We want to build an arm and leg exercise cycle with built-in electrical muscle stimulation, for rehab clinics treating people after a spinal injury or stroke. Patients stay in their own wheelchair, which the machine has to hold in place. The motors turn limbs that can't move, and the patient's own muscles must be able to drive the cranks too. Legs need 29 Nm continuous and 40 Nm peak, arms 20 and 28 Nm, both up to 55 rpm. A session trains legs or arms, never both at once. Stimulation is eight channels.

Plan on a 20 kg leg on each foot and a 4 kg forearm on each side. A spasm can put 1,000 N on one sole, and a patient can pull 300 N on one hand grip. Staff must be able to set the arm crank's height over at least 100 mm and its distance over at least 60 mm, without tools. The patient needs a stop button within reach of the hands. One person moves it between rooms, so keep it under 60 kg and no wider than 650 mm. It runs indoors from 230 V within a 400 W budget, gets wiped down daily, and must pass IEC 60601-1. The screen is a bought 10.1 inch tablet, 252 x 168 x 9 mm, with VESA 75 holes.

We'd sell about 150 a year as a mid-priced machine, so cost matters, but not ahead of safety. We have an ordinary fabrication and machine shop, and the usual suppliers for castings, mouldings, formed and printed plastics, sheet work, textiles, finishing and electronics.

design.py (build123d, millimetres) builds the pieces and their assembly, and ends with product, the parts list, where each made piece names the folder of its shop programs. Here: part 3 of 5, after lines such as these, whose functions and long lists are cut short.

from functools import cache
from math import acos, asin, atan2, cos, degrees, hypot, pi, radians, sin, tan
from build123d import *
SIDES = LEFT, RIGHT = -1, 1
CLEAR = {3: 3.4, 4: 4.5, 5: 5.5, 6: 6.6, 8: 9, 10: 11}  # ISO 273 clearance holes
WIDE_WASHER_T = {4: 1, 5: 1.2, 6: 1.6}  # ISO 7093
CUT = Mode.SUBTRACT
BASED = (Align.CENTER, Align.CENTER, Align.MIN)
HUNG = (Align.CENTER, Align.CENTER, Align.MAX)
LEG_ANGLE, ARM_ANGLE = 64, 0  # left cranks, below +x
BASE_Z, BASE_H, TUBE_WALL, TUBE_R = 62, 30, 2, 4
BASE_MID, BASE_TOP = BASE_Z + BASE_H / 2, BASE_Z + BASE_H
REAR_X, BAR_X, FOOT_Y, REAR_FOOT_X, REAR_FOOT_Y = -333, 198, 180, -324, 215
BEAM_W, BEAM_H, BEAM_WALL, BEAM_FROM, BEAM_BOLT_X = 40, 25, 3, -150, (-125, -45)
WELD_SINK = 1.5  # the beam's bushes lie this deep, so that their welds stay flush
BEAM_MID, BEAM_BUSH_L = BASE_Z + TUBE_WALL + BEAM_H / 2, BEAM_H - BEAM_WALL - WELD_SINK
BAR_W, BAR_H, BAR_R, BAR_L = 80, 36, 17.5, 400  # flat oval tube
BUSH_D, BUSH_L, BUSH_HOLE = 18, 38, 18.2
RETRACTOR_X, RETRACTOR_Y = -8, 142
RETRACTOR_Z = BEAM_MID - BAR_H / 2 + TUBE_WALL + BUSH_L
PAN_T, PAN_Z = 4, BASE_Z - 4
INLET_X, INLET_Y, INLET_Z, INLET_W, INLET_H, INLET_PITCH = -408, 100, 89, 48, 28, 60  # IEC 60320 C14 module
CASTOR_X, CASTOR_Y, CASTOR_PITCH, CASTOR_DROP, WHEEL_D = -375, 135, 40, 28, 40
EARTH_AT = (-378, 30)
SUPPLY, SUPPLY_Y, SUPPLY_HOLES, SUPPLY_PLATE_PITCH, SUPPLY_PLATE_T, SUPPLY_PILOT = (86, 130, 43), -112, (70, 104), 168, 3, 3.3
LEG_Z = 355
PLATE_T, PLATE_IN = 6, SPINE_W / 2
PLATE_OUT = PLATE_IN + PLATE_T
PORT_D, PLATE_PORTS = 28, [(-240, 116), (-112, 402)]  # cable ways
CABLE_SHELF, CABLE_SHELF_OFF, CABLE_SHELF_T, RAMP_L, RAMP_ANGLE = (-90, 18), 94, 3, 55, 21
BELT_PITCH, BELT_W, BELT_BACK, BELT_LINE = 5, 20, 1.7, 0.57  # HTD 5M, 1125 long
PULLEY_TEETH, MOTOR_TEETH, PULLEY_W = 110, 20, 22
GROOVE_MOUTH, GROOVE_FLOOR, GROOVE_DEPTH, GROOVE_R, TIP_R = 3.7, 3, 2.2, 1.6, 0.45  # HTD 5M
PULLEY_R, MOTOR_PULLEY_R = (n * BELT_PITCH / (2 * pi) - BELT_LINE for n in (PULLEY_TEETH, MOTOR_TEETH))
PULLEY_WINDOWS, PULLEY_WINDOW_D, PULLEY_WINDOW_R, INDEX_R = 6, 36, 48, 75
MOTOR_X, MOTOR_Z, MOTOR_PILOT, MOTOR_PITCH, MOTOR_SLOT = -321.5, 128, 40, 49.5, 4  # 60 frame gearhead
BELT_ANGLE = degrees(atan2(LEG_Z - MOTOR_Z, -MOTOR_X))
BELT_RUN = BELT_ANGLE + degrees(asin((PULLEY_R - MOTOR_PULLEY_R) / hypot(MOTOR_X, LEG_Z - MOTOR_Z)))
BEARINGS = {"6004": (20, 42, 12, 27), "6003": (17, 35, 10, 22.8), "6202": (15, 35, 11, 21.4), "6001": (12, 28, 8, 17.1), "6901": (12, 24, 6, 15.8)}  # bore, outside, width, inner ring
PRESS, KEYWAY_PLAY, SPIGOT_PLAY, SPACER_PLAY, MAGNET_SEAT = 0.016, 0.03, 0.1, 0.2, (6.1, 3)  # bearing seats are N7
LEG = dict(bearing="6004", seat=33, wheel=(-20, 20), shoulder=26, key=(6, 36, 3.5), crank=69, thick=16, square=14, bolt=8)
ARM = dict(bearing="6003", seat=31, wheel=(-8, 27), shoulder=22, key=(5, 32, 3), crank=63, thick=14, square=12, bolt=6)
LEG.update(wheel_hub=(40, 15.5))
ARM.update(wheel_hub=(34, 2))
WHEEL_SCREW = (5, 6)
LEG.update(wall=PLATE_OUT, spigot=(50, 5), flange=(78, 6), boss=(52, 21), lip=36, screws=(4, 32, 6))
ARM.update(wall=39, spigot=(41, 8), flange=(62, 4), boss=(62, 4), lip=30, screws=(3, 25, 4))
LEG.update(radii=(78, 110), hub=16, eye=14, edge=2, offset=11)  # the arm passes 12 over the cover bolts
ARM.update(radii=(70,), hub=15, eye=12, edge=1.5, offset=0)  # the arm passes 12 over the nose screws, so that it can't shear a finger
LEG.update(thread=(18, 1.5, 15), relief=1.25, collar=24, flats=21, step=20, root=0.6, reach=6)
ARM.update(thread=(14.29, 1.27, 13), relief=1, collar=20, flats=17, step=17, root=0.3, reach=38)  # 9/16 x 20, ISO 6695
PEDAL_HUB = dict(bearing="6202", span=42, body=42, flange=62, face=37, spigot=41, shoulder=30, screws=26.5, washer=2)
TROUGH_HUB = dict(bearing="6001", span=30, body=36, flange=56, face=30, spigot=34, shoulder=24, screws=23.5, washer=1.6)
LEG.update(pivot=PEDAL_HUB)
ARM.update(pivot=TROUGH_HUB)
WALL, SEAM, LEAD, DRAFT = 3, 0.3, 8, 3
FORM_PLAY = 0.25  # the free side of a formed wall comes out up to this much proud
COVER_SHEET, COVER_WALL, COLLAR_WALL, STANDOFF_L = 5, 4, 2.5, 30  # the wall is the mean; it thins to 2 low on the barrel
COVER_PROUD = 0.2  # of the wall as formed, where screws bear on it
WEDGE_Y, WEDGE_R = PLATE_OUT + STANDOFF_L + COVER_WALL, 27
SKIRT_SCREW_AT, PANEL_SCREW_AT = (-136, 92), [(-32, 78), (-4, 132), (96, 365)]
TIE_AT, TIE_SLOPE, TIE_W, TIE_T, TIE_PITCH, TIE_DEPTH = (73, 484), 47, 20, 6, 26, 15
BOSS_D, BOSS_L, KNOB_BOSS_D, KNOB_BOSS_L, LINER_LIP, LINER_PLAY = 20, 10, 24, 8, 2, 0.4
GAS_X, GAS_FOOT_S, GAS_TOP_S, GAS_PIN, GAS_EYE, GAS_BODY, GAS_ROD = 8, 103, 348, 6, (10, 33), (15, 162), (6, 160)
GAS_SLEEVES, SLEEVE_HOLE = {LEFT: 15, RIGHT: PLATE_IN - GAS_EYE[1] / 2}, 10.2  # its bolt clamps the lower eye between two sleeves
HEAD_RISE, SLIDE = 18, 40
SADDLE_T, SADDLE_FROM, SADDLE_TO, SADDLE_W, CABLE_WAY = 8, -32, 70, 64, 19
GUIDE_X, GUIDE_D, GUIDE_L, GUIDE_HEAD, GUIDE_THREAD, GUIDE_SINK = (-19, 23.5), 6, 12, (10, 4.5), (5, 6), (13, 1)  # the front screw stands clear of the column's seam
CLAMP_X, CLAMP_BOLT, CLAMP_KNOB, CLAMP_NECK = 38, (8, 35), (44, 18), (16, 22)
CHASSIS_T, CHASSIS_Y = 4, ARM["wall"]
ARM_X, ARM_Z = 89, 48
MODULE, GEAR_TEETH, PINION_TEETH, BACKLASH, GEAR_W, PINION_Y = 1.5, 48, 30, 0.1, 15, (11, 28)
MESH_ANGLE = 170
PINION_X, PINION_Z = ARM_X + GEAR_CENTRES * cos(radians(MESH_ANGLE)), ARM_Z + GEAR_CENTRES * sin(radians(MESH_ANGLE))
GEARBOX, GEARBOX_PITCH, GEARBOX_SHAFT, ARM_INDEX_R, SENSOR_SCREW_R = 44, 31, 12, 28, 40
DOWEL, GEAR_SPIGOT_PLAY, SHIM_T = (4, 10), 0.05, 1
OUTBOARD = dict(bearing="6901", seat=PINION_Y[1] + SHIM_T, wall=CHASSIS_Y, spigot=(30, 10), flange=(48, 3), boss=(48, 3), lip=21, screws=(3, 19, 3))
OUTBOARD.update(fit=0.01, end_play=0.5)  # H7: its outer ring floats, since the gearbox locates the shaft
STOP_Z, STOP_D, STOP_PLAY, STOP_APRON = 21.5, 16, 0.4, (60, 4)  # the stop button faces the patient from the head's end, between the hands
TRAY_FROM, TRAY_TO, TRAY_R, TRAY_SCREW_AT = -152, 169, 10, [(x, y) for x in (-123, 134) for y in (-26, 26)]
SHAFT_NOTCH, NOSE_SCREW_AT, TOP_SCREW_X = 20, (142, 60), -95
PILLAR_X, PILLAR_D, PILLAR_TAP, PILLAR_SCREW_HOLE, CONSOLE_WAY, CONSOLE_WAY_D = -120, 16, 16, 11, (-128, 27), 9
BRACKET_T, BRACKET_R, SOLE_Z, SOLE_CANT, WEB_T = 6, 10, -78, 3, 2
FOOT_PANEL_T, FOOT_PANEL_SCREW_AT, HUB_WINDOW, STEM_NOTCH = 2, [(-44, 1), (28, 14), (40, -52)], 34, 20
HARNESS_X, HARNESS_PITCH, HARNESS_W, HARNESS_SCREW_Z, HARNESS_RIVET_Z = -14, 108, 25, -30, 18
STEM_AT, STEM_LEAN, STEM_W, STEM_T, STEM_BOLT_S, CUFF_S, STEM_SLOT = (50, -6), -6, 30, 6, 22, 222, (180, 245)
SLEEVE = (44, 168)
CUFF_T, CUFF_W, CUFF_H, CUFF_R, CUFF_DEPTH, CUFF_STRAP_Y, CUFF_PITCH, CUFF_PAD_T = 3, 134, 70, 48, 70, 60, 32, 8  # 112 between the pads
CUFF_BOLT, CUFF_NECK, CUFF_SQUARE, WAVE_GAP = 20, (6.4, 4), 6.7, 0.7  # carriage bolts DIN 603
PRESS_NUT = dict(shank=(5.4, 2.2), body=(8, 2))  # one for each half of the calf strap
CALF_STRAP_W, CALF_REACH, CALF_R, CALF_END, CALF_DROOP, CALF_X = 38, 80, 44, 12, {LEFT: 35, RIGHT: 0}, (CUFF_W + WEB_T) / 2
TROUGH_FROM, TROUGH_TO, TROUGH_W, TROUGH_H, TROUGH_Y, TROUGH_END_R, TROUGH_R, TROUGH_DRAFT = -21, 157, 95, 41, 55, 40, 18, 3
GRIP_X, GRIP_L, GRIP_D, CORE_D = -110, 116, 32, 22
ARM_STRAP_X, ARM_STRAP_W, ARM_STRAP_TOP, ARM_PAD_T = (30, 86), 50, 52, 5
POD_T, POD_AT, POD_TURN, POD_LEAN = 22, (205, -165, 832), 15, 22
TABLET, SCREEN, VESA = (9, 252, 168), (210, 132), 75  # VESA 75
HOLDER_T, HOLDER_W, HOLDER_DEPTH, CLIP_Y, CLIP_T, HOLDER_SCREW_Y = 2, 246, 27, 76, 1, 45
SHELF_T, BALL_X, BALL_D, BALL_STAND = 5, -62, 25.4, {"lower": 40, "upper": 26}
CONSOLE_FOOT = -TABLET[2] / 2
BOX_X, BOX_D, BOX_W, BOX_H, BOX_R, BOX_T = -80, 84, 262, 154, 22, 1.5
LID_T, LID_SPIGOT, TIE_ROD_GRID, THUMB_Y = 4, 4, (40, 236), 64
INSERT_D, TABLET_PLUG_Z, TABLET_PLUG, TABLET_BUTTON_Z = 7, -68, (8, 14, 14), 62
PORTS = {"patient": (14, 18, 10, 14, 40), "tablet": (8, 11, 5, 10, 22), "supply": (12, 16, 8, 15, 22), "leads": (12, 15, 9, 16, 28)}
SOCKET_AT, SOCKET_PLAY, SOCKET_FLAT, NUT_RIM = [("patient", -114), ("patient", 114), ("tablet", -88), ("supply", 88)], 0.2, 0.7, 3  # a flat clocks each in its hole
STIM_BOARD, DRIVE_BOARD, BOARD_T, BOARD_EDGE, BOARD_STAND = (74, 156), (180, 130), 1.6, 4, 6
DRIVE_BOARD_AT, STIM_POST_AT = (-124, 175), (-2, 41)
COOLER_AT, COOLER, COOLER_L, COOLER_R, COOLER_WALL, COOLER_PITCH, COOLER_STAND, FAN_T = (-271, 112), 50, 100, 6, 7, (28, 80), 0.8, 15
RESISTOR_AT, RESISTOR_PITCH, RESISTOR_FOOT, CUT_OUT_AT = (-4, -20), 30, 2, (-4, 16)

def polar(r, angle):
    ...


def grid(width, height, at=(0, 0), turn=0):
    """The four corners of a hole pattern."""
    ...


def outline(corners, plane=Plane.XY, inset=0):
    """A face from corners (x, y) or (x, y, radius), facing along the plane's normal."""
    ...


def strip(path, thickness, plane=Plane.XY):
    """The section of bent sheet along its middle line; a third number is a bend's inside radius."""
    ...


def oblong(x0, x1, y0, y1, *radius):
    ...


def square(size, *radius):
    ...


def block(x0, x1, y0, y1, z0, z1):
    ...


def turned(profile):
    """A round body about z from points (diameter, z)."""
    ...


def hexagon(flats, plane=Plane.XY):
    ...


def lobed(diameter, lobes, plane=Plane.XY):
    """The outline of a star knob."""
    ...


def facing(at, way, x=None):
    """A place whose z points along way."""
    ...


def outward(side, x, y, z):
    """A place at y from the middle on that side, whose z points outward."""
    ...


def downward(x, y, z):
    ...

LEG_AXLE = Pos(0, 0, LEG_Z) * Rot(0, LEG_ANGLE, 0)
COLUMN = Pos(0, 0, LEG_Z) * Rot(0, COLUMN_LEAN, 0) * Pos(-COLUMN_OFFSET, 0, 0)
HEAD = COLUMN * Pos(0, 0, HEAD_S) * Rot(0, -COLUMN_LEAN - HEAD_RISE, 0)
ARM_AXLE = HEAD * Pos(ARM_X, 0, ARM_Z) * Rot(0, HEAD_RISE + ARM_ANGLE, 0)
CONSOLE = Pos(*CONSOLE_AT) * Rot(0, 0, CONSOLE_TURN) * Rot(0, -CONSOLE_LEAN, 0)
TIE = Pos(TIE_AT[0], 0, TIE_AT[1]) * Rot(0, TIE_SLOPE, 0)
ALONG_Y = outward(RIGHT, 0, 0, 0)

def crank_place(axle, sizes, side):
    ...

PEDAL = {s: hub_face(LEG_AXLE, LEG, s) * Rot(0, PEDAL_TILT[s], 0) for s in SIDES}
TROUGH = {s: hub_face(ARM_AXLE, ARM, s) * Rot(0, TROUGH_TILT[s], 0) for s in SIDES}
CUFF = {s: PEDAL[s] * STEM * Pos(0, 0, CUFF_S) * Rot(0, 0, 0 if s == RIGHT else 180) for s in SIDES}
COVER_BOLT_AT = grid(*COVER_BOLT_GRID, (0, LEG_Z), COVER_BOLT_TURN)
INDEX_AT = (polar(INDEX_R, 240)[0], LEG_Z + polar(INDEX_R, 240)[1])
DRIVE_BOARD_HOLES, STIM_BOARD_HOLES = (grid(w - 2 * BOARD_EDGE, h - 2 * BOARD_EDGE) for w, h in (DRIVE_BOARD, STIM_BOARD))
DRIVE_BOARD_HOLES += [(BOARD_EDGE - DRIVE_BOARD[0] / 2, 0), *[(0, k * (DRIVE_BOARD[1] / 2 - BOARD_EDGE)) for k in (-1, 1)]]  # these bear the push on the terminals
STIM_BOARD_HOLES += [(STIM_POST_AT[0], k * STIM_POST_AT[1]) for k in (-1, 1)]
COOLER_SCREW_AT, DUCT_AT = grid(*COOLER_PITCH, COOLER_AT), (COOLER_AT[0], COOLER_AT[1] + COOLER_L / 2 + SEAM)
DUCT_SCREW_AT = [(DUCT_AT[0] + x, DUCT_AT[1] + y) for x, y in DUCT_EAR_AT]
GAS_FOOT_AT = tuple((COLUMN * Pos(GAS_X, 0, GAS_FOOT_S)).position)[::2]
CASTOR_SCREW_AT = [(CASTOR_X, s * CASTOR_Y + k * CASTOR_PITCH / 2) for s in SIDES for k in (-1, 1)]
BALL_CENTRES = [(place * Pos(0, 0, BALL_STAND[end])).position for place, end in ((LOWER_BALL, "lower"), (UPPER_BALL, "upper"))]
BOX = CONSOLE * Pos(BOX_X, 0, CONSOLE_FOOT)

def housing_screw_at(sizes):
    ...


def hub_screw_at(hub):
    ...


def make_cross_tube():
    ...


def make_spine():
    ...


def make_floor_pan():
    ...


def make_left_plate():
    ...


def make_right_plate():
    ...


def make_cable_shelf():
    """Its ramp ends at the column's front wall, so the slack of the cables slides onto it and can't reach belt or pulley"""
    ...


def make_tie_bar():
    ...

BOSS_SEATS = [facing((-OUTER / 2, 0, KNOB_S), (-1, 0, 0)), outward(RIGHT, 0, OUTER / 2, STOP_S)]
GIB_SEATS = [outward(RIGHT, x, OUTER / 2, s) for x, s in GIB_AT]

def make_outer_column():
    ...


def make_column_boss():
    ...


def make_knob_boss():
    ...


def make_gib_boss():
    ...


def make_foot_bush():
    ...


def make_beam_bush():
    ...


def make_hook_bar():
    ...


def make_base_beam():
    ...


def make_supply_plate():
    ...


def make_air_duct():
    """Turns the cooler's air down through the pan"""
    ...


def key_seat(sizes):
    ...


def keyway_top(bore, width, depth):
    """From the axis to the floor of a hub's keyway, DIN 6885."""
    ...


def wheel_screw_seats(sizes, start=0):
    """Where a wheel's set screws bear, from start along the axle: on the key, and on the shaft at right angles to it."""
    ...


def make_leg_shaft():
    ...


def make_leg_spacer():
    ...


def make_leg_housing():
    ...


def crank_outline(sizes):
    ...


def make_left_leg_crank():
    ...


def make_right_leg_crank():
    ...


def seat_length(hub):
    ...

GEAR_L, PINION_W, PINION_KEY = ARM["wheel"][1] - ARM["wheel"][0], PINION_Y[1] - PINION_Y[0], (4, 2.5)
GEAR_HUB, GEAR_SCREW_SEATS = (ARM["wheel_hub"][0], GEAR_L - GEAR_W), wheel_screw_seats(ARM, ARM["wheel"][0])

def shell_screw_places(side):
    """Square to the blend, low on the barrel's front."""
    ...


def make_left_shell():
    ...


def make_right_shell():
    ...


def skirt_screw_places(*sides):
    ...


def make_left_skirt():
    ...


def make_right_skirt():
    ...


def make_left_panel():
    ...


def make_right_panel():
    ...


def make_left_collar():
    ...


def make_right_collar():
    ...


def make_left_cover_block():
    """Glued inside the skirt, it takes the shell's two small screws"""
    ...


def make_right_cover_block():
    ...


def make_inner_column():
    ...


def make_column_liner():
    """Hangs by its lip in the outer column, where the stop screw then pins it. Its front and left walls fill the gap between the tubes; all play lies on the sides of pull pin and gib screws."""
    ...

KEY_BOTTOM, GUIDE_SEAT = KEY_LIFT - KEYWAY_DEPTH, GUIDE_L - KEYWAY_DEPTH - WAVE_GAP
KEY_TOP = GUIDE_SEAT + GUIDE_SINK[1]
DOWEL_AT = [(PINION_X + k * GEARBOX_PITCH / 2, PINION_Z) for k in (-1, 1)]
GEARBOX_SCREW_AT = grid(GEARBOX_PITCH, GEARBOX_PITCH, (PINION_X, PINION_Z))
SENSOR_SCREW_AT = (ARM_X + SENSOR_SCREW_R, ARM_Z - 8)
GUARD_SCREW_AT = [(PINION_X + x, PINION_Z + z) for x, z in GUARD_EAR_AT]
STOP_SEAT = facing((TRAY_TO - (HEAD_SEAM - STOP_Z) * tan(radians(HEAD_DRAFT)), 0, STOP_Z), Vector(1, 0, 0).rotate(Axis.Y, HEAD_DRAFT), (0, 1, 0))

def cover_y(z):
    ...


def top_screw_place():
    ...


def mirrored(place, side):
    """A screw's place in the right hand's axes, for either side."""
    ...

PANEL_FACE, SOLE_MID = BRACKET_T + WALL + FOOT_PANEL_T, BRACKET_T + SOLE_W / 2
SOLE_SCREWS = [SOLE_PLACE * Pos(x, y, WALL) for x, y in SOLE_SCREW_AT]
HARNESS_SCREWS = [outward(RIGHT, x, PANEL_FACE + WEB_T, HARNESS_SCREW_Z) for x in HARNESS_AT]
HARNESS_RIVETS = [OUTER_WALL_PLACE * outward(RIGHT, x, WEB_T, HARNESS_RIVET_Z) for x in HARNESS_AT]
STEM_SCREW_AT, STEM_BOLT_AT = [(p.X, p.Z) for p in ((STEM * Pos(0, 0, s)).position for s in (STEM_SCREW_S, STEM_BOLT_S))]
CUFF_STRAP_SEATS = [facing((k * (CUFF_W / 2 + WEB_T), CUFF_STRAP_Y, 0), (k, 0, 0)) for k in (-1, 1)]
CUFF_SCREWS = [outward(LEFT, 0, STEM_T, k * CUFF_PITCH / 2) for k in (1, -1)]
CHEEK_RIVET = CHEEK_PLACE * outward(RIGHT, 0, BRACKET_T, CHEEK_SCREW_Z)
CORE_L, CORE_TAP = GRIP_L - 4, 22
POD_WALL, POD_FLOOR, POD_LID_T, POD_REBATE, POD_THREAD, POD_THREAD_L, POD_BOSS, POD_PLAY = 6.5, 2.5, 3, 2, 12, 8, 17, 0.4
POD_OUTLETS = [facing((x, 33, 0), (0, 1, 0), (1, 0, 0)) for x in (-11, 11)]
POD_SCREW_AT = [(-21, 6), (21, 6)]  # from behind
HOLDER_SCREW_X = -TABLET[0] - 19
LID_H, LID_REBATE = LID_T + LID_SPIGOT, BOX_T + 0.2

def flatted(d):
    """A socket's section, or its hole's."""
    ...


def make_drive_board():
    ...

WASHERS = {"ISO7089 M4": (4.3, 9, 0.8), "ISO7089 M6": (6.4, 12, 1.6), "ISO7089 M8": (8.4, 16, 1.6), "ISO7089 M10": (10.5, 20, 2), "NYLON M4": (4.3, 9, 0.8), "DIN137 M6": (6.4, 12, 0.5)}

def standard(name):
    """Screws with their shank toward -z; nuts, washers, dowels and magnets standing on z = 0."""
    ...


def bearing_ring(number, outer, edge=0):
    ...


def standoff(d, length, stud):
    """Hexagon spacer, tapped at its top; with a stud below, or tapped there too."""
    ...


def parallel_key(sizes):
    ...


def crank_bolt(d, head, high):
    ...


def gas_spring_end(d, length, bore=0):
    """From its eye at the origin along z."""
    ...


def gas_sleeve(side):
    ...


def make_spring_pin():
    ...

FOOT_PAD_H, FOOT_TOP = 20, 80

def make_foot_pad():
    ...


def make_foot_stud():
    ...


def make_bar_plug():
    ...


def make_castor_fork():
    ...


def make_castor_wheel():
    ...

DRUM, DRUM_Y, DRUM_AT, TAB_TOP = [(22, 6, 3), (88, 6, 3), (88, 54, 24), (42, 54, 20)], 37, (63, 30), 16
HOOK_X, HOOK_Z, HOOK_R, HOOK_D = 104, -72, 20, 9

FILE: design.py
@cache
def make_retractor():
    with BuildPart() as p:
        extrude(outline([(-16, -16, 15), (26, -22), (26, 22), (-16, 16, 15)], Plane.XY.offset(TAB_TOP)), -6)
        Cylinder(13, TAB_TOP - 1, align=BASED)
        add(block(24, 86, -DRUM_Y, DRUM_Y, 6, TAB_TOP - 3))
        for s in SIDES:
            extrude(outline(DRUM, Plane.XZ.offset(s * (DRUM_Y + 1.5))), 1.5, both=True)
        Hole(CLEAR[10] / 2)
    return p.part


@cache
def make_retractor_cover():
    with BuildPart() as p:
        extrude(outline(DRUM, Plane.XZ, 0.5), DRUM_Y, both=True)
        add(make_retractor(), mode=CUT)
        split(bisect_by=Plane.XY.offset(TAB_TOP - 3))
    return p.part


@cache
def make_retractor_knob():
    with BuildPart() as p:
        extrude(lobed(34, 5, Plane.XY.offset(3)), 11)
        fillet(p.edges().group_by(Axis.Z)[-1], 2)
        Cylinder(8, 3, align=BASED)
    return p.part


@cache
def make_retractor_release():
    with BuildPart() as p:
        extrude(strip([(40, 38), (23, 48)], 4, Plane.XZ), 6, both=True)
        add(make_retractor_cover(), mode=CUT)
    return p.part


@cache
def make_retractor_hook():
    """The sewn end of the webbing and its hook; wound in and at rest"""
    top = HOOK_Z + 42
    with BuildLine(Plane.XZ) as wire:
        Line((HOOK_X, top), (HOOK_X, HOOK_Z))
        bend = CenterArc((HOOK_X - HOOK_R, HOOK_Z), HOOK_R, 0, -165)
        Line(bend @ 1, bend @ 1 + (bend % 1) * 30)
    with BuildPart() as p:
        with BuildSketch(Plane(origin=(HOOK_X, 0, top))):
            Circle(HOOK_D / 2)
        sweep(path=wire.line)
        loft([outline(oblong(x - t, x + t, -w, w, 3), Plane.XY.offset(z)) for x, z, t, w in ((HOOK_X - 1, top - 14, 7, 7), (HOOK_X - 5, top + 10, 11, 18), (HOOK_X - 5, 8, 10, 20))], ruled=True)
        extrude(strip([(DRUM[1][0] - 4, 18), (HOOK_X - 1, 18, 9), (HOOK_X - 1, 4)], 5, Plane.XZ), 19, both=True)
        add(make_retractor_cover(), mode=CUT)
    return p.part


# ---- Drives
MOTOR_L, MOTOR_SHAFT, MOTOR_KEY = 190, 14, (5, 3)


def make_leg_gearmotor():
    """Gearhead, motor and encoder behind the flange at z = 0."""
    with BuildPart() as p:
        extrude(outline(square(60, 5)), 12)
        add(turned([(0, -3), (MOTOR_PILOT, -3), (MOTOR_PILOT, 1), (58, 1), (58, 62), (52, 62), (52, 66), (60, 66), (60, MOTOR_L - 22, 3), (44, MOTOR_L - 22), (44, MOTOR_L, 2), (0, MOTOR_L)]))
        Hole(MOTOR_SHAFT / 2 + 0.05, 30)
        with GridLocations(MOTOR_PITCH, MOTOR_PITCH, 2, 2):
            Hole(2.5, 12)
    return p.part


def keyed_shaft(d, start, end, key, depth, key_from, key_to):
    with BuildPart() as p:
        add(turned([(0, start), (d - 1, start), (d, start + 0.5), (d, end - 0.5), (d - 1, end), (0, end)]))
        add(block(0, d / 2 + key - depth, -key / 2, key / 2, key_from, key_to))
    return p.part


def make_leg_motor_shaft():
    return keyed_shaft(MOTOR_SHAFT, -PLATE_OUT - 12, 29.9, *MOTOR_KEY, -PLATE_OUT - 10, -PLATE_OUT + 20)


SET_SCREW_Y = 17


def toothed(radius, teeth):
    """The rim of an HTD 5M pulley, with flared grooves and round tips."""
    half = [(radius, GROOVE_MOUTH / 2, TIP_R), (radius - GROOVE_DEPTH, GROOVE_FLOOR / 2, GROOVE_R)]
    groove = [(r, -w, corner) for r, w, corner in half] + half[::-1]
    return outline([(*polar(r, k * 360 / teeth + degrees(asin(w / r))), corner) for k in range(teeth) for r, w, corner in groove])


def make_crank_pulley():
    bore, (key, _, depth), (hub, _), (start, end) = BEARINGS[LEG["bearing"]][0], LEG["key"], LEG["wheel_hub"], LEG["wheel"]
    with BuildPart() as p:
        with BuildSketch():
            add(toothed(PULLEY_R, PULLEY_TEETH))
            with PolarLocations(PULLEY_WINDOW_R, PULLEY_WINDOWS, 30):
                Circle(PULLEY_WINDOW_D / 2, mode=CUT)
        extrude(amount=PULLEY_W / 2, both=True)
        Cylinder(hub / 2, end - start)
        with Locations(downward(0, 0, start)):
            CounterSinkHole(bore / 2, bore / 2 + 0.3, counter_sink_angle=90)
        Box(keyway_top(bore, key, depth), key, end - start, align=(Align.MIN, Align.CENTER, Align.CENTER), mode=CUT)
        with Locations(*[seat * Pos(0, 0, -1) for seat in wheel_screw_seats(LEG)]):
            Cylinder(WHEEL_SCREW[0] / 2, hub / 2, align=BASED, mode=CUT)
        with Locations(downward(INDEX_R, 0, -PULLEY_W / 2)):  # seat of the index magnet
            Hole(MAGNET_SEAT[0] / 2, MAGNET_SEAT[1])
    return p.part


def make_motor_pulley():
    w = PULLEY_W / 2
    with BuildPart() as p:
        extrude(toothed(MOTOR_PULLEY_R, MOTOR_TEETH), w, both=True)
        add(turned([(0, -w - 1), (36, -w - 1), (36, -w), (0, -w)]))
        add(turned([(0, w), (36, w), (36, w + 1), (26, w + 1), (26, SET_SCREW_Y + 5), (0, SET_SCREW_Y + 5)]))
        Hole(MOTOR_SHAFT / 2)
        Box(keyway_top(MOTOR_SHAFT, *MOTOR_KEY), MOTOR_KEY[0], 60, align=(Align.MIN, Align.CENTER, Align.CENTER), mode=CUT)
        with Locations(facing((0, 0, SET_SCREW_Y), (1, 0, 0))):
            Cylinder(2, 20, align=BASED, mode=CUT)
    return p.part

def make_belt():
    """About the crank, with the motor on -x; without its teeth"""
    centres = hypot(MOTOR_X, LEG_Z - MOTOR_Z)
    loop = lambda more: crank_outline(dict(hub=PULLEY_R + more, eye=MOTOR_PULLEY_R + more, radii=(centres,))).rotate(Axis.Z, 180)
    with BuildPart() as p:
        extrude(loop(BELT_BACK) - loop(0), BELT_W / 2, both=True)
    return p.part


GEARBOX_Y = CHASSIS_T - CHASSIS_Y
ARM_MOTOR_D, ARM_MOTOR_L = 52, 138


def make_arm_gearmotor():
    """Right-angle head about z, from its mounting face; planetary stage, motor and encoder along -x."""
    with BuildPart() as p:
        extrude(outline(square(GEARBOX, 4)), GEARBOX)
        add(facing((0, 0, GEARBOX / 2), (-1, 0, 0)) * turned([(0, 10), (42, 10), (42, 50), (ARM_MOTOR_D, 50), (ARM_MOTOR_D, ARM_MOTOR_L - 10, 2), (38, ARM_MOTOR_L - 10), (38, ARM_MOTOR_L), (0, ARM_MOTOR_L)]))
        with Locations((0, 0, GEARBOX)):
            Hole(8.05, 20)
        with GridLocations(GEARBOX_PITCH, GEARBOX_PITCH, 2, 2):
            Hole(2, 8)
        with GridLocations(GEARBOX_PITCH, 1, 2, 1):
            Hole(DOWEL[0] / 2 + 0.01, DOWEL[1] - CHASSIS_T + 1)
    return p.part


PINION_END = PINION_W + SHIM_T + BEARINGS[OUTBOARD["bearing"]][2]


def make_arm_motor_shaft():
    """From the pinion's seat."""
    with BuildPart() as p:
        add(keyed_shaft(GEARBOX_SHAFT - 0.01, -1, PINION_END - 0.3, *PINION_KEY, 0.5, PINION_W - 0.5))
        Cylinder(8, PINION_Y[0] - GEARBOX_Y - GEARBOX + 19.9, align=HUNG)
        with Locations((0, 0, PINION_END)):
            Hole(2, 11)
    return p.part


@cache
def washer(bore, outside, thickness):
    with BuildPart() as p:
        Cylinder(outside / 2, thickness, align=BASED)
        Hole(bore / 2)
    return p.part


def wide_washer(d):
    """ISO 7093"""
    return washer(d + 0.4, 3 * d, WIDE_WASHER_T[d])


@cache
def grommet(d, length):
    """Its flange stands on z = 0; a lip catches behind the wall."""
    with BuildPart() as p:
        add(turned([(d - 3, -length - 2), (d - 1, -length - 2), (d + 1.2, -length), (d + 0.4, -length), (d + 0.4, 0), (d + 4, 0), (d + 4, 1.5), (d - 3, 1.5, 0.8)]))
    return p.part


def make_leg_sensor():
    with BuildPart() as p:
        Cylinder(4, 25, align=BASED)
    return p.part


def make_arm_sensor():
    """About its screw, on the wall."""
    with BuildPart() as p:
        add(block(ARM_INDEX_R - SENSOR_SCREW_R - 4, 6, -5, 13, 0, 6))
        Hole(1.5, 5)
    return p.part


# ---- Electrics
def make_supply():
    with BuildPart() as p:
        Box(*SUPPLY, align=BASED)
        with GridLocations(*SUPPLY_HOLES, 2, 2):
            Hole(1.5, 5)
        with Locations((0, 0, SUPPLY[2])):
            with GridLocations(9, 36, 8, 3):
                Box(4, 28, 2, mode=CUT)
    return p.part


def make_inlet():
    with BuildPart() as p:
        extrude(outline(oblong(-INLET_PITCH / 2 - 5, INLET_PITCH / 2 + 5, -INLET_H / 2 - 2, INLET_H / 2 + 2, 4)), 2)
        Box(INLET_W, INLET_H, 26, align=HUNG)
        extrude(outline([(-22, -8), (2, -8), (2, 3), (-3, 8), (-17, 8), (-22, 3)]), 16, both=True, mode=CUT)
        add(block(8, 20, -9, 9, 0, 4))
        with GridLocations(INLET_PITCH, 1, 2, 1):
            Hole(CLEAR[3] / 2)
    return p.part


RESISTOR_SCREW_AT = [(RESISTOR_AT[0], RESISTOR_AT[1] + k * RESISTOR_PITCH / 2) for k in (-1, 1)]
COOLER_END = Plane((0, -COOLER_L / 2, COOLER / 2), (1, 0, 0), (0, -1, 0))


def make_heat_sink():
    """An extruded tunnel along y, standing on z = 0."""
    with BuildPart() as p:
        with BuildSketch(COOLER_END):
            RectangleRounded(COOLER, COOLER, COOLER_R)
            with GridLocations(6, 1, 7, 1):
                Rectangle(4.5, COOLER - 2 * COOLER_WALL, mode=CUT)
        extrude(amount=-COOLER_L)
        with Locations(*grid(*COOLER_PITCH), *[(*at, COOLER) for at in (*RESISTOR_SCREW_AT, CUT_OUT_AT)]):
            Hole(2, COOLER_WALL)
    return p.part


def make_fan():
    with BuildPart() as p:
        with BuildSketch(COOLER_END):
            RectangleRounded(COOLER, COOLER, COOLER_R)
            Circle(COOLER / 2 - 2, mode=CUT)
            Circle(COOLER / 5)
            for turn in (45, 135):
                Rectangle(COOLER, 2, turn)
        extrude(amount=FAN_T)
    return p.part


def make_resistor():
    """SOT-227"""
    with BuildPart() as p:
        Box(25, 38, RESISTOR_FOOT, align=BASED)
        Box(25, 21, 10, align=BASED)
        with Locations((0, 0, 10)):
            with GridLocations(13, 1, 2, 1):
                Cylinder(3.5, 2, align=BASED)
        with GridLocations(1, RESISTOR_PITCH, 1, 2):
            Hole(CLEAR[4] / 2)
    return p.part


def make_cut_out():
    with BuildPart() as p:
        add(turned([(0, -6), (4, -6), (4, 0), (16, 0), (16, 11, 1), (0, 11)]))
    return p.part


def make_stop_button():
    with BuildPart() as p:
        add(turned([(0, -30), (14, -30), (14, 0), (22, 0), (22, 4), (14, 4), (14, 10), (30, 10), (30, 19, 6), (0, 20)]))
        extrude(flatted(STOP_D), 14, dir=(0, 0, -1))
    return p.part


GASKET_T = 1.45


@cache
def rubber_washer(inside, outside, thickness):
    """Under a head at z = 0, which squeezes it to GASKET_T"""
    with BuildPart() as p:
        Cylinder(outside / 2, thickness, align=HUNG)
        Hole(inside / 2)
    return p.part


@cache
def panel_nut(d):
    with BuildPart() as p:
        extrude(hexagon(d + NUT_RIM), 3)
        Hole(d / 2)
    return p.part


@cache
def make_press_nut():
    """Pressed in from inside, so that its body takes the pull; without its knurl"""
    (shank, long), (body, high) = PRESS_NUT["shank"], PRESS_NUT["body"]
    with BuildPart() as p:
        add(turned([(4, -high), (body, -high), (body, 0), (shank, 0), (shank, long), (4, long)]))
    return p.part


def make_insert():
    """Pressed in from inside, so that its flange takes the pull; without its knurl"""
    with BuildPart() as p:
        add(turned([(5, 0.5 - LID_H), (INSERT_D, 0.5 - LID_H), (INSERT_D, 0), (10, 0), (10, 1), (5, 1)]))
    return p.part


BEZEL_T, BEZEL_LAP, GLASS_T = 0.8, 2, 1.2


def make_tablet():
    t, w, h = TABLET
    with BuildPart() as p:
        extrude(outline(oblong(-w / 2, w / 2, -h / 2, h / 2, 9), Plane.YZ), -t)
        fillet(p.edges().group_by(Axis.X)[-1], 1.5)
        Box(2 * BEZEL_T, *SCREEN, mode=CUT)
        add(block(-BEZEL_T - GLASS_T, -BEZEL_T, *[k * (size / 2 + BEZEL_LAP + 1.5) for size in SCREEN for k in (-1, 1)]), mode=CUT)
        with Locations(*[facing((-t, *at), (1, 0, 0)) for at in grid(VESA, VESA)]):
            Hole(2, 6)
        with Locations(facing((0, 0, (h + SCREEN[1]) / 4), (1, 0, 0))):  # camera
            Hole(2, 1)
        with BuildSketch(Plane.XZ.offset(w / 2)):  # power button
            with Locations((-t / 2, TABLET_BUTTON_Z)):
                SlotOverall(12, 3, 90)
        extrude(amount=1)
        add(make_charging_plug(), mode=CUT)
    return p.part


@cache
def make_charging_plug():
    """USB-C, in the tablet's left edge."""
    (thick, long, high), edge = TABLET_PLUG, Plane.XZ.offset(TABLET[1] / 2)
    with BuildPart() as p:
        for size, amount in (((high, thick), long), ((8.3, 2.5), -6.5)):
            with BuildSketch(edge):
                with Locations((-TABLET[0] / 2, TABLET_PLUG_Z)):
                    SlotOverall(*size, 90)
            extrude(amount=amount)
    return p.part


def make_screen():
    with BuildPart() as p:
        add(block(-BEZEL_T - GLASS_T, -BEZEL_T, *[k * (size / 2 + BEZEL_LAP) for size in SCREEN for k in (-1, 1)]))
    return p.part


def ball_stud(end):
    with BuildPart() as p:
        add(turned([(0, 0), (28, 0), (28, 4), (14, 9), (11, 12), (11, BALL_STAND[end]), (0, BALL_STAND[end])]))
        with Locations((0, 0, BALL_STAND[end])):
            Sphere(BALL_D / 2)
        if end == "lower":
            Cylinder(3, 14, align=HUNG)
        else:
            Hole(3, 14)
    return p.part


def make_ball_arm():
    """Two shells, drawn together over both balls by a wing knob."""
    length = (BALL_CENTRES[1] - BALL_CENTRES[0]).length
    with BuildPart() as p:
        extrude(outline(oblong(-19, 19, -21, 21, 14), Plane.XY.offset(-10)), length + 20)
        fillet(p.edges().group_by(Axis.Z)[0] + p.edges().group_by(Axis.Z)[-1], 6)
        Box(40, 3, 3 * length, mode=CUT)
        with Locations(*[(*at, 0) for at in grid(24, 42) + grid(42, 19)]):  # flutes between the ribs
            Cylinder(4, 3 * length, mode=CUT)
        for z, way in ((0, -1), (length, 1)):
            with Locations((0, 0, z)):
                Sphere(BALL_D / 2, mode=CUT)
            with Locations((0, 0, z + way * 14)):
                Box(40, 15, 24, mode=CUT)
        with Locations(outward(RIGHT, 0, 0, length - 20)):
            Cylinder(3.2, 56)
            with Locations((0, 0, -20)):
                Cylinder(12, 8)
            with Locations((0, 0, -25), (0, 0, 30)):
                Cylinder(7, 6)
            Cylinder(5, 42, align=BASED)
        extrude(outline(oblong(36, 48, length - 42, length + 2, 5), Plane.YZ), 4, both=True)
    return p.part


SOCKET_L, MOUTH_L, SOCKET_RIM = LID_H + 4, 9, 3


def keyed_mouth(kind, play=0):
    """What a plug and its socket share, with the key."""
    d = PORTS[kind][2] + play
    with BuildPart() as p:
        with BuildSketch(Plane.XY.offset(SOCKET_RIM)):
            Circle(d / 2)
            Rectangle(d / 2 + 0.5, 1.5 + play, align=(Align.MAX, Align.CENTER))
        extrude(amount=-MOUTH_L)
    return p.part


@cache
def socket(kind):
    thread, flange, *_ = PORTS[kind]
    with BuildPart() as p:
        if kind == "leads":  # turned in by its hexagon
            Cylinder(thread / 2, SOCKET_L, align=HUNG)
            extrude(hexagon(flange), SOCKET_RIM)
        else:  # held by its flat while the nut is turned
            extrude(flatted(thread), SOCKET_L, dir=(0, 0, -1))
            Cylinder(flange / 2, SOCKET_RIM, align=BASED)
        add(keyed_mouth(kind, 0.04), mode=CUT)
    return p.part


@cache
def plug(kind):
    *_, mouth, d, length = PORTS[kind]
    with BuildPart() as p:
        add(turned([(0, SOCKET_RIM), (d, SOCKET_RIM), (d, (0.3 if kind == "leads" else 0.7) * length), (max(mouth, d - 5), length), (0, length)]))
        add(keyed_mouth(kind))
    return p.part


GLAND_CAP = 17


def gland(ribs):
    """For a cable of 6; the ribs are its bend guard."""
    tail = [(d - k, GLAND_CAP - 5 + 6 * k + h) for k in range(ribs) for d, h in ((13.5, 0), (13.5, 4), (11, 4), (11, 6))] or [(14, GLAND_CAP, 2)]
    with BuildPart() as p:
        add(turned([(0, -POD_THREAD_L), (POD_THREAD, -POD_THREAD_L), (POD_THREAD, 0), (14, 0), *[(14, GLAND_CAP - 5)] * (ribs > 0), *tail, (0, tail[-1][1])]))
        extrude(hexagon(15), 3.5)
        Hole(3)
    return p.part


@cache
def make_plug_boot():
    with BuildPart() as p:
        add(turned([(0, 0), (10, 0), (7, 34), (0, 34)]))
    return p.part


@cache
def make_lead_plug():
    """From the lead's end toward its 2 mm pin."""
    with BuildPart() as p:
        add(turned([(0, 0), (5, 0), (8, 8), (8, 36), (2, 36), (2, 47), (0, 47)]))
    return p.part


@cache
def make_grip():
    with BuildPart() as p:
        add(turned([(CORE_D - 0.6, 0), (GRIP_D + 3, 0), (GRIP_D + 3, 12), (GRIP_D, 14), (GRIP_D, GRIP_L - 20), (GRIP_D + 3, GRIP_L - 18), (GRIP_D + 3, GRIP_L, 3), (0, GRIP_L), (0, CORE_L), (CORE_D - 0.6, CORE_L)]))
    return p.part


@cache
def make_stem_sleeve():
    with BuildPart() as p:
        extrude(outline(oblong(-23, 23, -8, 8, 7)), SLEEVE[1] - SLEEVE[0])
        fillet(p.edges().group_by(Axis.Z)[0] + p.edges().group_by(Axis.Z)[-1], 3)
        Box(STEM_W - 1, STEM_T - 0.2, 3 * SLEEVE[1], mode=CUT)
    return p.part


# ================================================================ Where the copies stand
def on_plates(points, y, sides=SIDES):
    return [outward(s, x, y, z) for s in sides for x, z in points]


def housing_places(axle, sizes):
    return [axle * outward(s, 0, sizes["wall"], 0) for s in SIDES]


def housing_screws(axle, sizes):
    return [place * Pos(*at, sizes["flange"][1]) for place in housing_places(axle, sizes) for at in housing_screw_at(sizes)]


def bearing_places(axle, sizes):
    return [axle * outward(s, 0, sizes["seat"], 0) for s in SIDES]


def key_place(axle, sizes):
    return axle * ALONG_Y * Pos(BEARINGS[sizes["bearing"]][0] / 2 - sizes["key"][2], 0, key_seat(sizes))


LEG_MIDDLE, ARM_MIDDLE = Pos(0, 0, LEG_Z), HEAD * Pos(ARM_X, 0, ARM_Z)
MOTOR = outward(RIGHT, MOTOR_X, PLATE_OUT, MOTOR_Z)
MOTOR_PULLEY = outward(RIGHT, MOTOR_X, 0, MOTOR_Z)
CRANK_PULLEY = LEG_AXLE * ALONG_Y
ARM_GEAR = ARM_AXLE * outward(RIGHT, 0, ARM["wheel"][0], 0)
GEARBOX_PLACE = HEAD * outward(RIGHT, PINION_X, GEARBOX_Y, PINION_Z)
GEAR_PHASE = (MESH_ANGLE + HEAD_RISE + ARM_ANGLE) * GEAR_TEETH / PINION_TEETH
PINION = HEAD * Pos(PINION_X, 0, PINION_Z) * Rot(0, 180 - MESH_ANGLE - GEAR_PHASE + 180 / PINION_TEETH, 0) * outward(RIGHT, 0, PINION_Y[0], 0)
HUBS = [place[s] * outward(s, 0, -hub["face"], 0) for place, hub in ((PEDAL, PEDAL_HUB), (TROUGH, TROUGH_HUB)) for s in SIDES]
PIVOTS = list(zip(HUBS, (PEDAL_HUB, PEDAL_HUB, TROUGH_HUB, TROUGH_HUB)))
PEDAL_BEARINGS, TROUGH_BEARINGS = ([place * Pos(0, 0, z) for place, hub in pair for z in (0, hub["span"] - BEARINGS[hub["bearing"]][2])] for pair in (PIVOTS[:2], PIVOTS[2:]))
PIN_ENDS = [place * Pos(0, 0, seat_length(hub)) for place, hub in PIVOTS]
FEET = [Pos(x, s * y, 0) for x, y in ((REAR_FOOT_X, REAR_FOOT_Y), (BAR_X, FOOT_Y)) for s in SIDES]
FOOT_BUSHES = [foot * Pos(0, 0, (BASE_TOP if k < 2 else BEAM_MID + BAR_H / 2) - TUBE_WALL - BUSH_L) for k, foot in enumerate(FEET)]
RETRACTORS = [Pos(BAR_X + RETRACTOR_X, s * RETRACTOR_Y, RETRACTOR_Z) for s in SIDES]
CASTORS = [Pos(CASTOR_X, s * CASTOR_Y, PAN_Z) for s in SIDES]
SUPPLY_PLACE = Pos(REAR_X, SUPPLY_Y, BASE_TOP)
INLET = facing((INLET_X, INLET_Y, INLET_Z), (-1, 0, 0), (0, 1, 0))
BOARD = outward(LEFT, DRIVE_BOARD_AT[0], PLATE_OUT + BOARD_STAND, DRIVE_BOARD_AT[1])
HEAT_SINK = Pos(*COOLER_AT, BASE_Z + COOLER_STAND)
RESISTOR, CUT_OUT = (HEAT_SINK * Pos(*at, COOLER) for at in (RESISTOR_AT, CUT_OUT_AT))
KNOB_BOSS, STOP_BOSS = (COLUMN * seat for seat in BOSS_SEATS)
COLUMN_KNOB = KNOB_BOSS * Pos(0, 0, KNOB_BOSS_L)
GIB_BOSSES = [COLUMN * seat for seat in GIB_SEATS]
SLIDE_KNOB = HEAD * downward(CLAMP_X, 0, -SADDLE_T)
OUTBOARD_PLACE = HEAD * outward(RIGHT, PINION_X, CHASSIS_Y, PINION_Z)
STOP_BUTTON = HEAD * STOP_SEAT * Pos(0, 0, GASKET_T)
TROUGH_SHELL = {s: TROUGH[s] * Pos(0, s * TROUGH_Y, 0) for s in SIDES}
GRIPS = [TROUGH_SHELL[s] * Pos(GRIP_X, 0, -TROUGH_H) for s in SIDES]
POD = Pos(*POD_AT) * Rot(0, 0, POD_TURN) * Rot(0, POD_LEAN, 0) * outward(LEFT, 0, 0, 0)
SOCKETS = [BOX * downward(0, y, 0) for _, y in SOCKET_AT]
PLUG_L = {kind: sizes[-1] for kind, sizes in PORTS.items()}
LEAD_SOCKETS = [POD * place for place in POD_OUTLETS]
STIM_BOARD_PLACE = BOX * Pos(0, 0, LID_H + BOARD_STAND)
CRANK_BOLTS = [crank_place(axle, sizes, s) * Pos(0, 0, sizes["thick"]) for axle, sizes in ((LEG_AXLE, LEG), (ARM_AXLE, ARM)) for s in SIDES]
BOARD_POSTS = [place * Pos(*at, -BOARD_STAND) for place, holes in ((BOARD, DRIVE_BOARD_HOLES), (STIM_BOARD_PLACE, STIM_BOARD_HOLES)) for at in holes]
COVER_POSTS, SKIRT_POSTS = on_plates(COVER_BOLT_AT, PLATE_OUT), on_plates([SKIRT_SCREW_AT, *PANEL_SCREW_AT], PLATE_OUT)
CUSHIONED = [place * Pos(0, 0, GASKET_T) for place in (*on_plates([SKIRT_SCREW_AT, *PANEL_SCREW_AT], WEDGE_Y), *skirt_screw_places(*SIDES))]
THUMB_SCREWS = [BOX * downward(0, s * THUMB_Y, -SHELF_T) for s in SIDES]
ARM_SENSOR = HEAD * outward(LEFT, SENSOR_SCREW_AT[0], CHASSIS_T - CHASSIS_Y, SENSOR_SCREW_AT[1])
CALF_STRAP = {s: CUFF[s] * Pos(0, CUFF_STRAP_Y, 0) * Rot(-CALF_DROOP[s], 0, 0) for s in SIDES}
STRAP_SCREWS = [PEDAL[s] * mirrored(place, s) for s in SIDES for place in HARNESS_SCREWS]
STRAP_RIVETS = [PEDAL[s] * mirrored(place, s) for s in SIDES for place in HARNESS_RIVETS]
CALF_SCREWS = [CUFF[s] * place for s in SIDES for place in CUFF_STRAP_SEATS]
STRAP_WASHERS = STRAP_SCREWS + STRAP_RIVETS + CALF_SCREWS
HARNESS = [PEDAL[s] * Pos(HARNESS_X, 0, 0) * Rot(0, 0, 0 if s == RIGHT else 180) for s in SIDES]
STEM_BOLTS = [PEDAL[s] * outward(s, STEM_BOLT_AT[0], BRACKET_T, STEM_BOLT_AT[1]) for s in SIDES]
CUFF_KNOBS, CUFF_GUIDES = ([CUFF[s] * place for s in SIDES] for place in CUFF_SCREWS)
MARKER = facing((-27, -86, 878), (-0.06, 0.3, -1))
LEAD_END = Vector(279, -268, 374)
LEAD_FAN = {"Red": [(-27, -4, 8), (22, -14, 12)], "Yellow": [(30, 6, 4), (-12, 10, 0)], "Blue": [(0, -12, -14), (-9, -8, 2)], "Green": [(-6, 0, -36), (9, 10, -36)]}
LEAD_PLUGS = {colour: [facing(LEAD_END + Vector(x * 0.55, y, z - 18), (x * 0.9, y * 0.5, -54)) for x, y, z in fan] for colour, fan in LEAD_FAN.items()}
LEAD_TIES = [Pos(LEAD_END) * Pos(x, 0, z) for x, z in ((4, 320), (0, 80))]

# Fasteners: name, standard part, and a place for each copy, whose z points the way that it comes from
FASTENERS = {
    "Foot nut": ("ISO4035 M10", [bush * downward(0, 0, 0) for bush in FOOT_BUSHES]),
    "Beam bolt": ("ISO4017 M10x25", [downward(x, 0, PAN_Z) for x in BEAM_BOLT_X]),
    "Castor screw": ("ISO7380 M4x6", [downward(*at, PAN_Z - 2) for at in CASTOR_SCREW_AT]),
    "Retractor washer": ("ISO7089 M10", [place * Pos(0, 0, TAB_TOP) for place in RETRACTORS]),
    "Retractor bolt": ("ISO4017 M10x35", [place * Pos(0, 0, TAB_TOP + 2) for place in RETRACTORS]),
    "Leg housing screw": ("ISO4762 M6x12", housing_screws(LEG_MIDDLE, LEG)),
    "Motor screw": ("ISO4762 M5x14", [outward(LEFT, x, -PLATE_IN, z) for x, z in grid(MOTOR_PITCH, MOTOR_PITCH, (MOTOR_X, MOTOR_Z))]),
    "Set screw": ("ISO4026 M4x4", [MOTOR_PULLEY * facing((MOTOR_SHAFT / 2 + 2 + 4, 0, SET_SCREW_Y), (1, 0, 0))]),
    "Wheel screw": ("ISO4026 M5x6", [wheel * seat * Pos(0, 0, WHEEL_SCREW[1]) for wheel, seats in ((CRANK_PULLEY, wheel_screw_seats(LEG)), (ARM_GEAR, GEAR_SCREW_SEATS)) for seat in seats]),
    "Index magnet": ("MAGNET 6x3", [CRANK_PULLEY * downward(INDEX_R, 0, 3 - PULLEY_W / 2), ARM_GEAR * Pos(-ARM_INDEX_R, 0, GEAR_L - 3)]),
    "Sensor nut": ("ISO4035 M8x1", on_plates([INDEX_AT], PLATE_OUT, [LEFT])),
    "Supply screw": ("ISO7380 M3x6", [SUPPLY_PLACE * downward(*at, 0) for at in grid(*SUPPLY_HOLES)]),
    "Supply plate screw": ("TAPPING 4.2x13", [SUPPLY_PLACE * Pos(0, k * SUPPLY_PLATE_PITCH / 2, SUPPLY_PLATE_T) for k in (-1, 1)]),
    "Inlet screw": ("ISO7380 M3x6", [INLET * Pos(k * INLET_PITCH / 2, 0, 2) for k in (-1, 1)]),
    "Earth lug": ("ISO7089 M4", [Pos(*EARTH_AT, BASE_Z)]),
    "Earth screw": ("ISO4762 M4x6", [Pos(*EARTH_AT, BASE_Z + 0.8)]),
    "Cooler washer": ("NYLON M4", [Pos(*at, BASE_Z) for at in COOLER_SCREW_AT]),  # they keep the heat out of the pan
    "Cooler screw": ("ISO7380 M4x10", [downward(*at, PAN_Z) for at in COOLER_SCREW_AT]),
    "Resistor screw": ("ISO4762 M4x8", [HEAT_SINK * Pos(*at, COOLER + RESISTOR_FOOT) for at in RESISTOR_SCREW_AT]),
    "Duct screw": ("TAPPING 3.5x13", [downward(*at, PAN_Z) for at in DUCT_SCREW_AT]),
    "Gas spring bolt": ("ISO4762 M6x60", on_plates([GAS_FOOT_AT], GAS_EYE[1] / 2 + GAS_SLEEVES[LEFT], [LEFT])),
    "Board screw": ("ISO7380 M3x6", [place * Pos(*at, BOARD_T) for place, holes in ((BOARD, DRIVE_BOARD_HOLES), (STIM_BOARD_PLACE, STIM_BOARD_HOLES)) for at in holes]),
    "Cover bolt": ("ISO7380 M6x16", on_plates(COVER_BOLT_AT, WEDGE_Y + COVER_PROUD + WIDE_WASHER_T[6])),
    "Cover screw": ("ISO7380 M4x10", CUSHIONED[:len(SKIRT_POSTS)]),
    "Skirt screw": ("ISO7380 M4x10", CUSHIONED[len(SKIRT_POSTS):]),
    "Shell screw": ("TAPPING 3.5x13", [place * Pos(0, 0, COVER_PROUD) for s in SIDES for place in shell_screw_places(s)]),
    "Collar screw": ("ISO7380 M4x20", [TIE * Pos(0, s * TIE_PITCH / 2, TIE_DEPTH - 3) for s in SIDES]),
    "Clamp bolt": ("ISO4017 M8x35", [HEAD * Pos(CLAMP_X, 0, KEY_TOP)]),
    "Guide washer": ("DIN137 M6", [HEAD * Pos(x, 0, GUIDE_SEAT) for x in GUIDE_X]),  # they keep the head from running back while the knob is slack
    "Arm housing screw": ("ISO10642 M4x8", housing_screws(ARM_MIDDLE, ARM)),
    "Gearbox screw": ("ISO7380 M4x10", [HEAD * outward(LEFT, x, CHASSIS_Y, z) for x, z in GEARBOX_SCREW_AT]),
    "Gearbox dowel": ("ISO2338 4x10", [HEAD * outward(LEFT, x, CHASSIS_Y - DOWEL[1], z) for x, z in DOWEL_AT]),
    "Pinion screw": ("ISO7380 M4x10", [PINION * Pos(0, 0, PINION_END + 1.5)]),
    "Pinion housing screw": ("ISO10642 M3x8", [OUTBOARD_PLACE * Pos(*at, OUTBOARD["flange"][1]) for at in housing_screw_at(OUTBOARD)]),
    "Sensor screw": ("ISO7380 M3x8", [HEAD * outward(RIGHT, SENSOR_SCREW_AT[0], CHASSIS_Y, SENSOR_SCREW_AT[1])]),
    "Guard screw": ("TAPPING 3.5x13", [HEAD * outward(RIGHT, x, CHASSIS_Y, z) for x, z in GUARD_SCREW_AT]),
    "Tray screw": ("ISO4762 M4x8", [HEAD * downward(*at, -WALL) for at in TRAY_SCREW_AT]),
    "Pillar screw": ("ISO4762 M6x14", [HEAD * downward(PILLAR_X, 0, 0)]),
    "Nose screw": ("ISO7380 M4x14", [HEAD * outward(s, NOSE_SCREW_AT[0], cover_y(NOSE_SCREW_AT[1] - 3.8), NOSE_SCREW_AT[1]) for s in SIDES]),
    "Top screw": ("TAPPING 3.5x9.5", [HEAD * top_screw_place() * Pos(0, 0, FORM_PLAY)]),
    "Pin washer": ("ISO7089 M8", PIN_ENDS[2:]),
    "Pin screw": ("ISO7380 M8x12", [end * Pos(0, 0, hub["washer"]) for end, (_, hub) in zip(PIN_ENDS, PIVOTS)]),
    "Hub screw": ("ISO10642 M4x12", [place * Pos(*at, hub["face"] + BRACKET_T - 0.1) for place, hub in PIVOTS for at in hub_screw_at(hub)]),
    "Sole screw": ("ISO7380 M4x8", [PEDAL[s] * mirrored(place, s) for s in SIDES for place in SOLE_SCREWS]),
    "Panel screw": ("ISO7380 M4x10", [PEDAL[s] * outward(s, x, PANEL_FACE, z) for s in SIDES for x, z in FOOT_PANEL_SCREW_AT]),
    "Strap screw": ("ISO7380 M4x14", [place * Pos(0, 0, WIDE_WASHER_T[4]) for place in STRAP_SCREWS]),
    "Strap rivet": ("RIVET 4x6", [place * Pos(0, 0, WIDE_WASHER_T[4]) for place in STRAP_RIVETS]),
    "Calf strap screw": ("ISO7380 M4x8", [place * Pos(0, 0, WIDE_WASHER_T[4]) for place in CALF_SCREWS]),
    "Stem screw": ("ISO7380 M5x12", [place for s, bolt in zip(SIDES, STEM_BOLTS) for place in (PEDAL[s] * outward(-s, STEM_SCREW_AT[0], STEM_T, STEM_SCREW_AT[1]), bolt * Pos(0, 0, WIDE_WASHER_T[5]))]),
    # The cuff's lower bolt is never undone: its wave washer keeps the cuff from sinking while the knob is slack
    "Cuff washer": ("ISO7089 M6", CUFF_GUIDES),

    "Cuff wave washer": ("DIN137 M6", [place * Pos(0, 0, WASHERS["ISO7089 M6"][2]) for place in CUFF_GUIDES]),
    "Cuff nut": ("ISO7040 M6", [place * Pos(0, 0, WASHERS["ISO7089 M6"][2] + WAVE_GAP) for place in CUFF_GUIDES]),
    "Trough screw": ("ISO7380 M4x10", [TROUGH_SHELL[s] * Pos(x, 0, WALL + WEB_T - TROUGH_H) for s in SIDES for x in ARM_STRAP_X]),
    "Cheek rivet": ("RIVET 4x9", [TROUGH[s] * mirrored(CHEEK_RIVET, s) for s in SIDES]),
    "Grip screw": ("ISO4762 M8x20", [grip * downward(0, 0, -BRACKET_T) for grip in GRIPS]),
    "Ball screw": ("ISO7380 M6x16", [CONSOLE * Pos(BALL_X, 0, CONSOLE_FOOT)]),
    "Holder nut": ("ISO10511 M4", [CONSOLE * Pos(HOLDER_SCREW_X, s * HOLDER_SCREW_Y, CONSOLE_FOOT + HOLDER_T) for s in SIDES]),
    "Holder screw": ("ISO7380 M4x12", [CONSOLE * downward(HOLDER_SCREW_X, s * HOLDER_SCREW_Y, CONSOLE_FOOT - SHELF_T) for s in SIDES]),
    "Tablet screw": ("ISO7380 M4x6", [CONSOLE * facing((-TABLET[0] - HOLDER_T, *at), (-1, 0, 0)) for at in grid(VESA, VESA)]),
    "Clip nut": ("ISO10511 M3", [CONSOLE * downward(HOLDER_SCREW_X, s * CLIP_Y, -CONSOLE_FOOT - HOLDER_T) for s in SIDES]),
    "Clip screw": ("ISO7380 M3x8", [CONSOLE * Pos(HOLDER_SCREW_X, s * CLIP_Y, CLIP_T - CONSOLE_FOOT) for s in SIDES]),
    "Lid screw": ("ISO4762 M4x16", [BOX * place for place in (*[downward(*at, 0) for at in grid(*TIE_ROD_GRID)], *[Pos(*at, BOX_H) for at in grid(*TIE_ROD_GRID)])]),
    "Pod screw": ("TAPPING 3.5x9.5", [POD * downward(*at, -POD_T / 2) for at in POD_SCREW_AT]),
}


def fasteners(name):
    part, places = FASTENERS[name]
    return [place * standard(part) for place in places]


if __name__ == "__main__":
    assembly = Compound(children=[
        # Frame
        Pos(REAR_X, 0, BASE_MID) * make_cross_tube(),  # Cross tube-1
        Pos(0, 0, BASE_MID) * make_spine(),  # Spine-1
        make_floor_pan(),  # Floor pan-1
        outward(LEFT, 0, PLATE_IN, 0) * make_left_plate(),  # Left plate-1
        outward(LEFT, 0, -PLATE_OUT, 0) * make_right_plate(),  # Right plate-1
        TIE * make_tie_bar(),  # Tie bar-1
        LEG_MIDDLE * Rot(0, -BELT_RUN, 0) * Pos(0, 0, CABLE_SHELF_OFF) * make_cable_shelf(),  # Cable shelf-1
        COLUMN * make_outer_column(),  # Outer column-1
        STOP_BOSS * make_column_boss(),  # Column boss-1
        KNOB_BOSS * make_knob_boss(),  # Knob boss-1
        *[place * make_gib_boss() for place in GIB_BOSSES],  # Gib boss
        *[place * make_foot_bush() for place in FOOT_BUSHES[:2]],  # Frame bush
        *[place * make_foot_bush() for place in FOOT_BUSHES[2:]],  # Bar bush
        *[place * Pos(0, 0, -BUSH_L) * make_foot_bush() for place in RETRACTORS],  # Bar bush
        Pos(BAR_X, 0, BEAM_MID) * make_hook_bar(),  # Hook bar-1
        Pos(0, 0, BEAM_MID) * make_base_beam(),  # Base beam-1
        *[Pos(x, 0, BEAM_MID - BEAM_H / 2 + WELD_SINK) * make_beam_bush() for x in BEAM_BOLT_X],  # Beam bush
        *[outward(s, BAR_X, BAR_L / 2, BEAM_MID) * make_bar_plug() for s in SIDES],  # Bar plug
        *[place * make_foot_pad() for place in FEET],  # Foot pad
        *[place * Pos(0, 0, FOOT_PAD_H) * make_foot_stud() for place in FEET],  # Foot stud
        *[place * make_castor_fork() for place in CASTORS],  # Castor fork
        *[place * outward(RIGHT, 0, 0, -CASTOR_DROP) * make_castor_wheel() for place in CASTORS],  # Castor wheel
        *[place * make_retractor() for place in RETRACTORS],  # Retractor
        *[place * make_retractor_cover() for place in RETRACTORS],  # Retractor cover
        *[place * outward(LEFT, DRUM_AT[0], DRUM_Y + 3, DRUM_AT[1]) * make_retractor_knob() for place in RETRACTORS],  # Retractor knob
        *[place * make_retractor_release() for place in RETRACTORS],  # Retractor release
        *[place * make_retractor_hook() for place in RETRACTORS],  # Retractor hook
        # Leg drive
        MOTOR * make_leg_gearmotor(),  # Leg gearmotor-1
        MOTOR * make_leg_motor_shaft(),  # Leg motor shaft-1
        MOTOR_PULLEY * make_motor_pulley(),  # Motor pulley-1
        LEG_MIDDLE * Rot(0, -BELT_ANGLE, 0) * ALONG_Y * make_belt(),  # Belt-1
        CRANK_PULLEY * make_crank_pulley(),  # Crank pulley-1
        LEG_AXLE * ALONG_Y * make_leg_shaft(),  # Leg shaft-1
        key_place(LEG_AXLE, LEG) * parallel_key(LEG),  # Leg key-1
        LEG_AXLE * outward(RIGHT, 0, LEG["wheel"][1], 0) * make_leg_spacer(),  # Leg spacer-1
        *[place * make_leg_housing() for place in housing_places(LEG_MIDDLE, LEG)],  # Leg housing
        *[place * bearing_ring("6004", True) for place in bearing_places(LEG_MIDDLE, LEG)],  # Leg bearing outer
        *[place * bearing_ring("6004", False) for place in bearing_places(LEG_MIDDLE, LEG)],  # Leg bearing inner
        crank_place(LEG_AXLE, LEG, LEFT) * make_left_leg_crank(),  # Left leg crank-1
        crank_place(LEG_AXLE, LEG, RIGHT) * make_right_leg_crank(),  # Right leg crank-1
        *[place * crank_bolt(LEG["bolt"], 20, LEG["offset"]) for place in CRANK_BOLTS[:2]],  # Leg crank bolt
        outward(LEFT, INDEX_AT[0], PULLEY_W / 2 + 2, INDEX_AT[1]) * make_leg_sensor(),  # Leg index sensor-1
        # Electrics
        SUPPLY_PLACE * make_supply_plate(),  # Supply plate-1
        SUPPLY_PLACE * Pos(0, 0, SUPPLY_PLATE_T) * make_supply(),  # Power supply-1
        INLET * make_inlet(),  # Mains inlet-1
        HEAT_SINK * make_heat_sink(),  # Heat sink-1
        HEAT_SINK * make_fan(),  # Fan-1
        RESISTOR * make_resistor(),  # Brake resistor-1
        CUT_OUT * make_cut_out(),  # Thermal cut-out-1
        Pos(*DUCT_AT, BASE_Z) * make_air_duct(),  # Air duct-1
        BOARD * make_drive_board(),  # Drive board-1
        *[place * standoff(3, BOARD_STAND, 6) for place in BOARD_POSTS],  # Board post
        *[place * grommet(PORT_D, PLATE_T) for place in on_plates(PLATE_PORTS, PLATE_OUT)[:3]],  # Port grommet
        # Wedge covers
        *[place * standoff(6, STANDOFF_L, 6) for place in COVER_POSTS],  # Cover post
        *[place * wide_washer(6) for place in on_plates(COVER_BOLT_AT, WEDGE_Y + COVER_PROUD)],  # Cover washer
        *[place * standoff(4, STANDOFF_L, 5) for place in SKIRT_POSTS],  # Skirt post
        *[place * rubber_washer(4, 8, 1.5) for place in CUSHIONED],  # Cover cushion
        make_left_shell(),  # Left shell-1
        make_right_shell(),  # Right shell-1
        make_left_skirt(),  # Left skirt-1
        make_right_skirt(),  # Right skirt-1
        make_left_panel(),  # Left panel-1
        make_right_panel(),  # Right panel-1
        make_left_collar(),  # Left collar-1
        make_right_collar(),  # Right collar-1
        make_left_cover_block(),  # Left cover block-1
        make_right_cover_block(),  # Right cover block-1
        # Column
        COLUMN * make_column_liner(),  # Column liner-1
        COLUMN * make_inner_column(),  # Inner column-1
        COLUMN * downward(GAS_X, 0, GAS_TOP_S) * gas_spring_end(*GAS_BODY, GAS_ROD[0] + 0.06),  # Gas spring-1
        COLUMN * Pos(GAS_X, 0, GAS_FOOT_S) * gas_spring_end(*GAS_ROD),  # Gas spring rod-1
        COLUMN * outward(LEFT, GAS_X, GAS_EYE[1] / 2, GAS_FOOT_S) * gas_sleeve(LEFT),  # Long sleeve-1
        COLUMN * outward(RIGHT, GAS_X, GAS_EYE[1] / 2, GAS_FOOT_S) * gas_sleeve(RIGHT),  # Short sleeve-1
        COLUMN * outward(RIGHT, GAS_X, 0, GAS_TOP_S) * make_spring_pin(),  # Spring pin-1
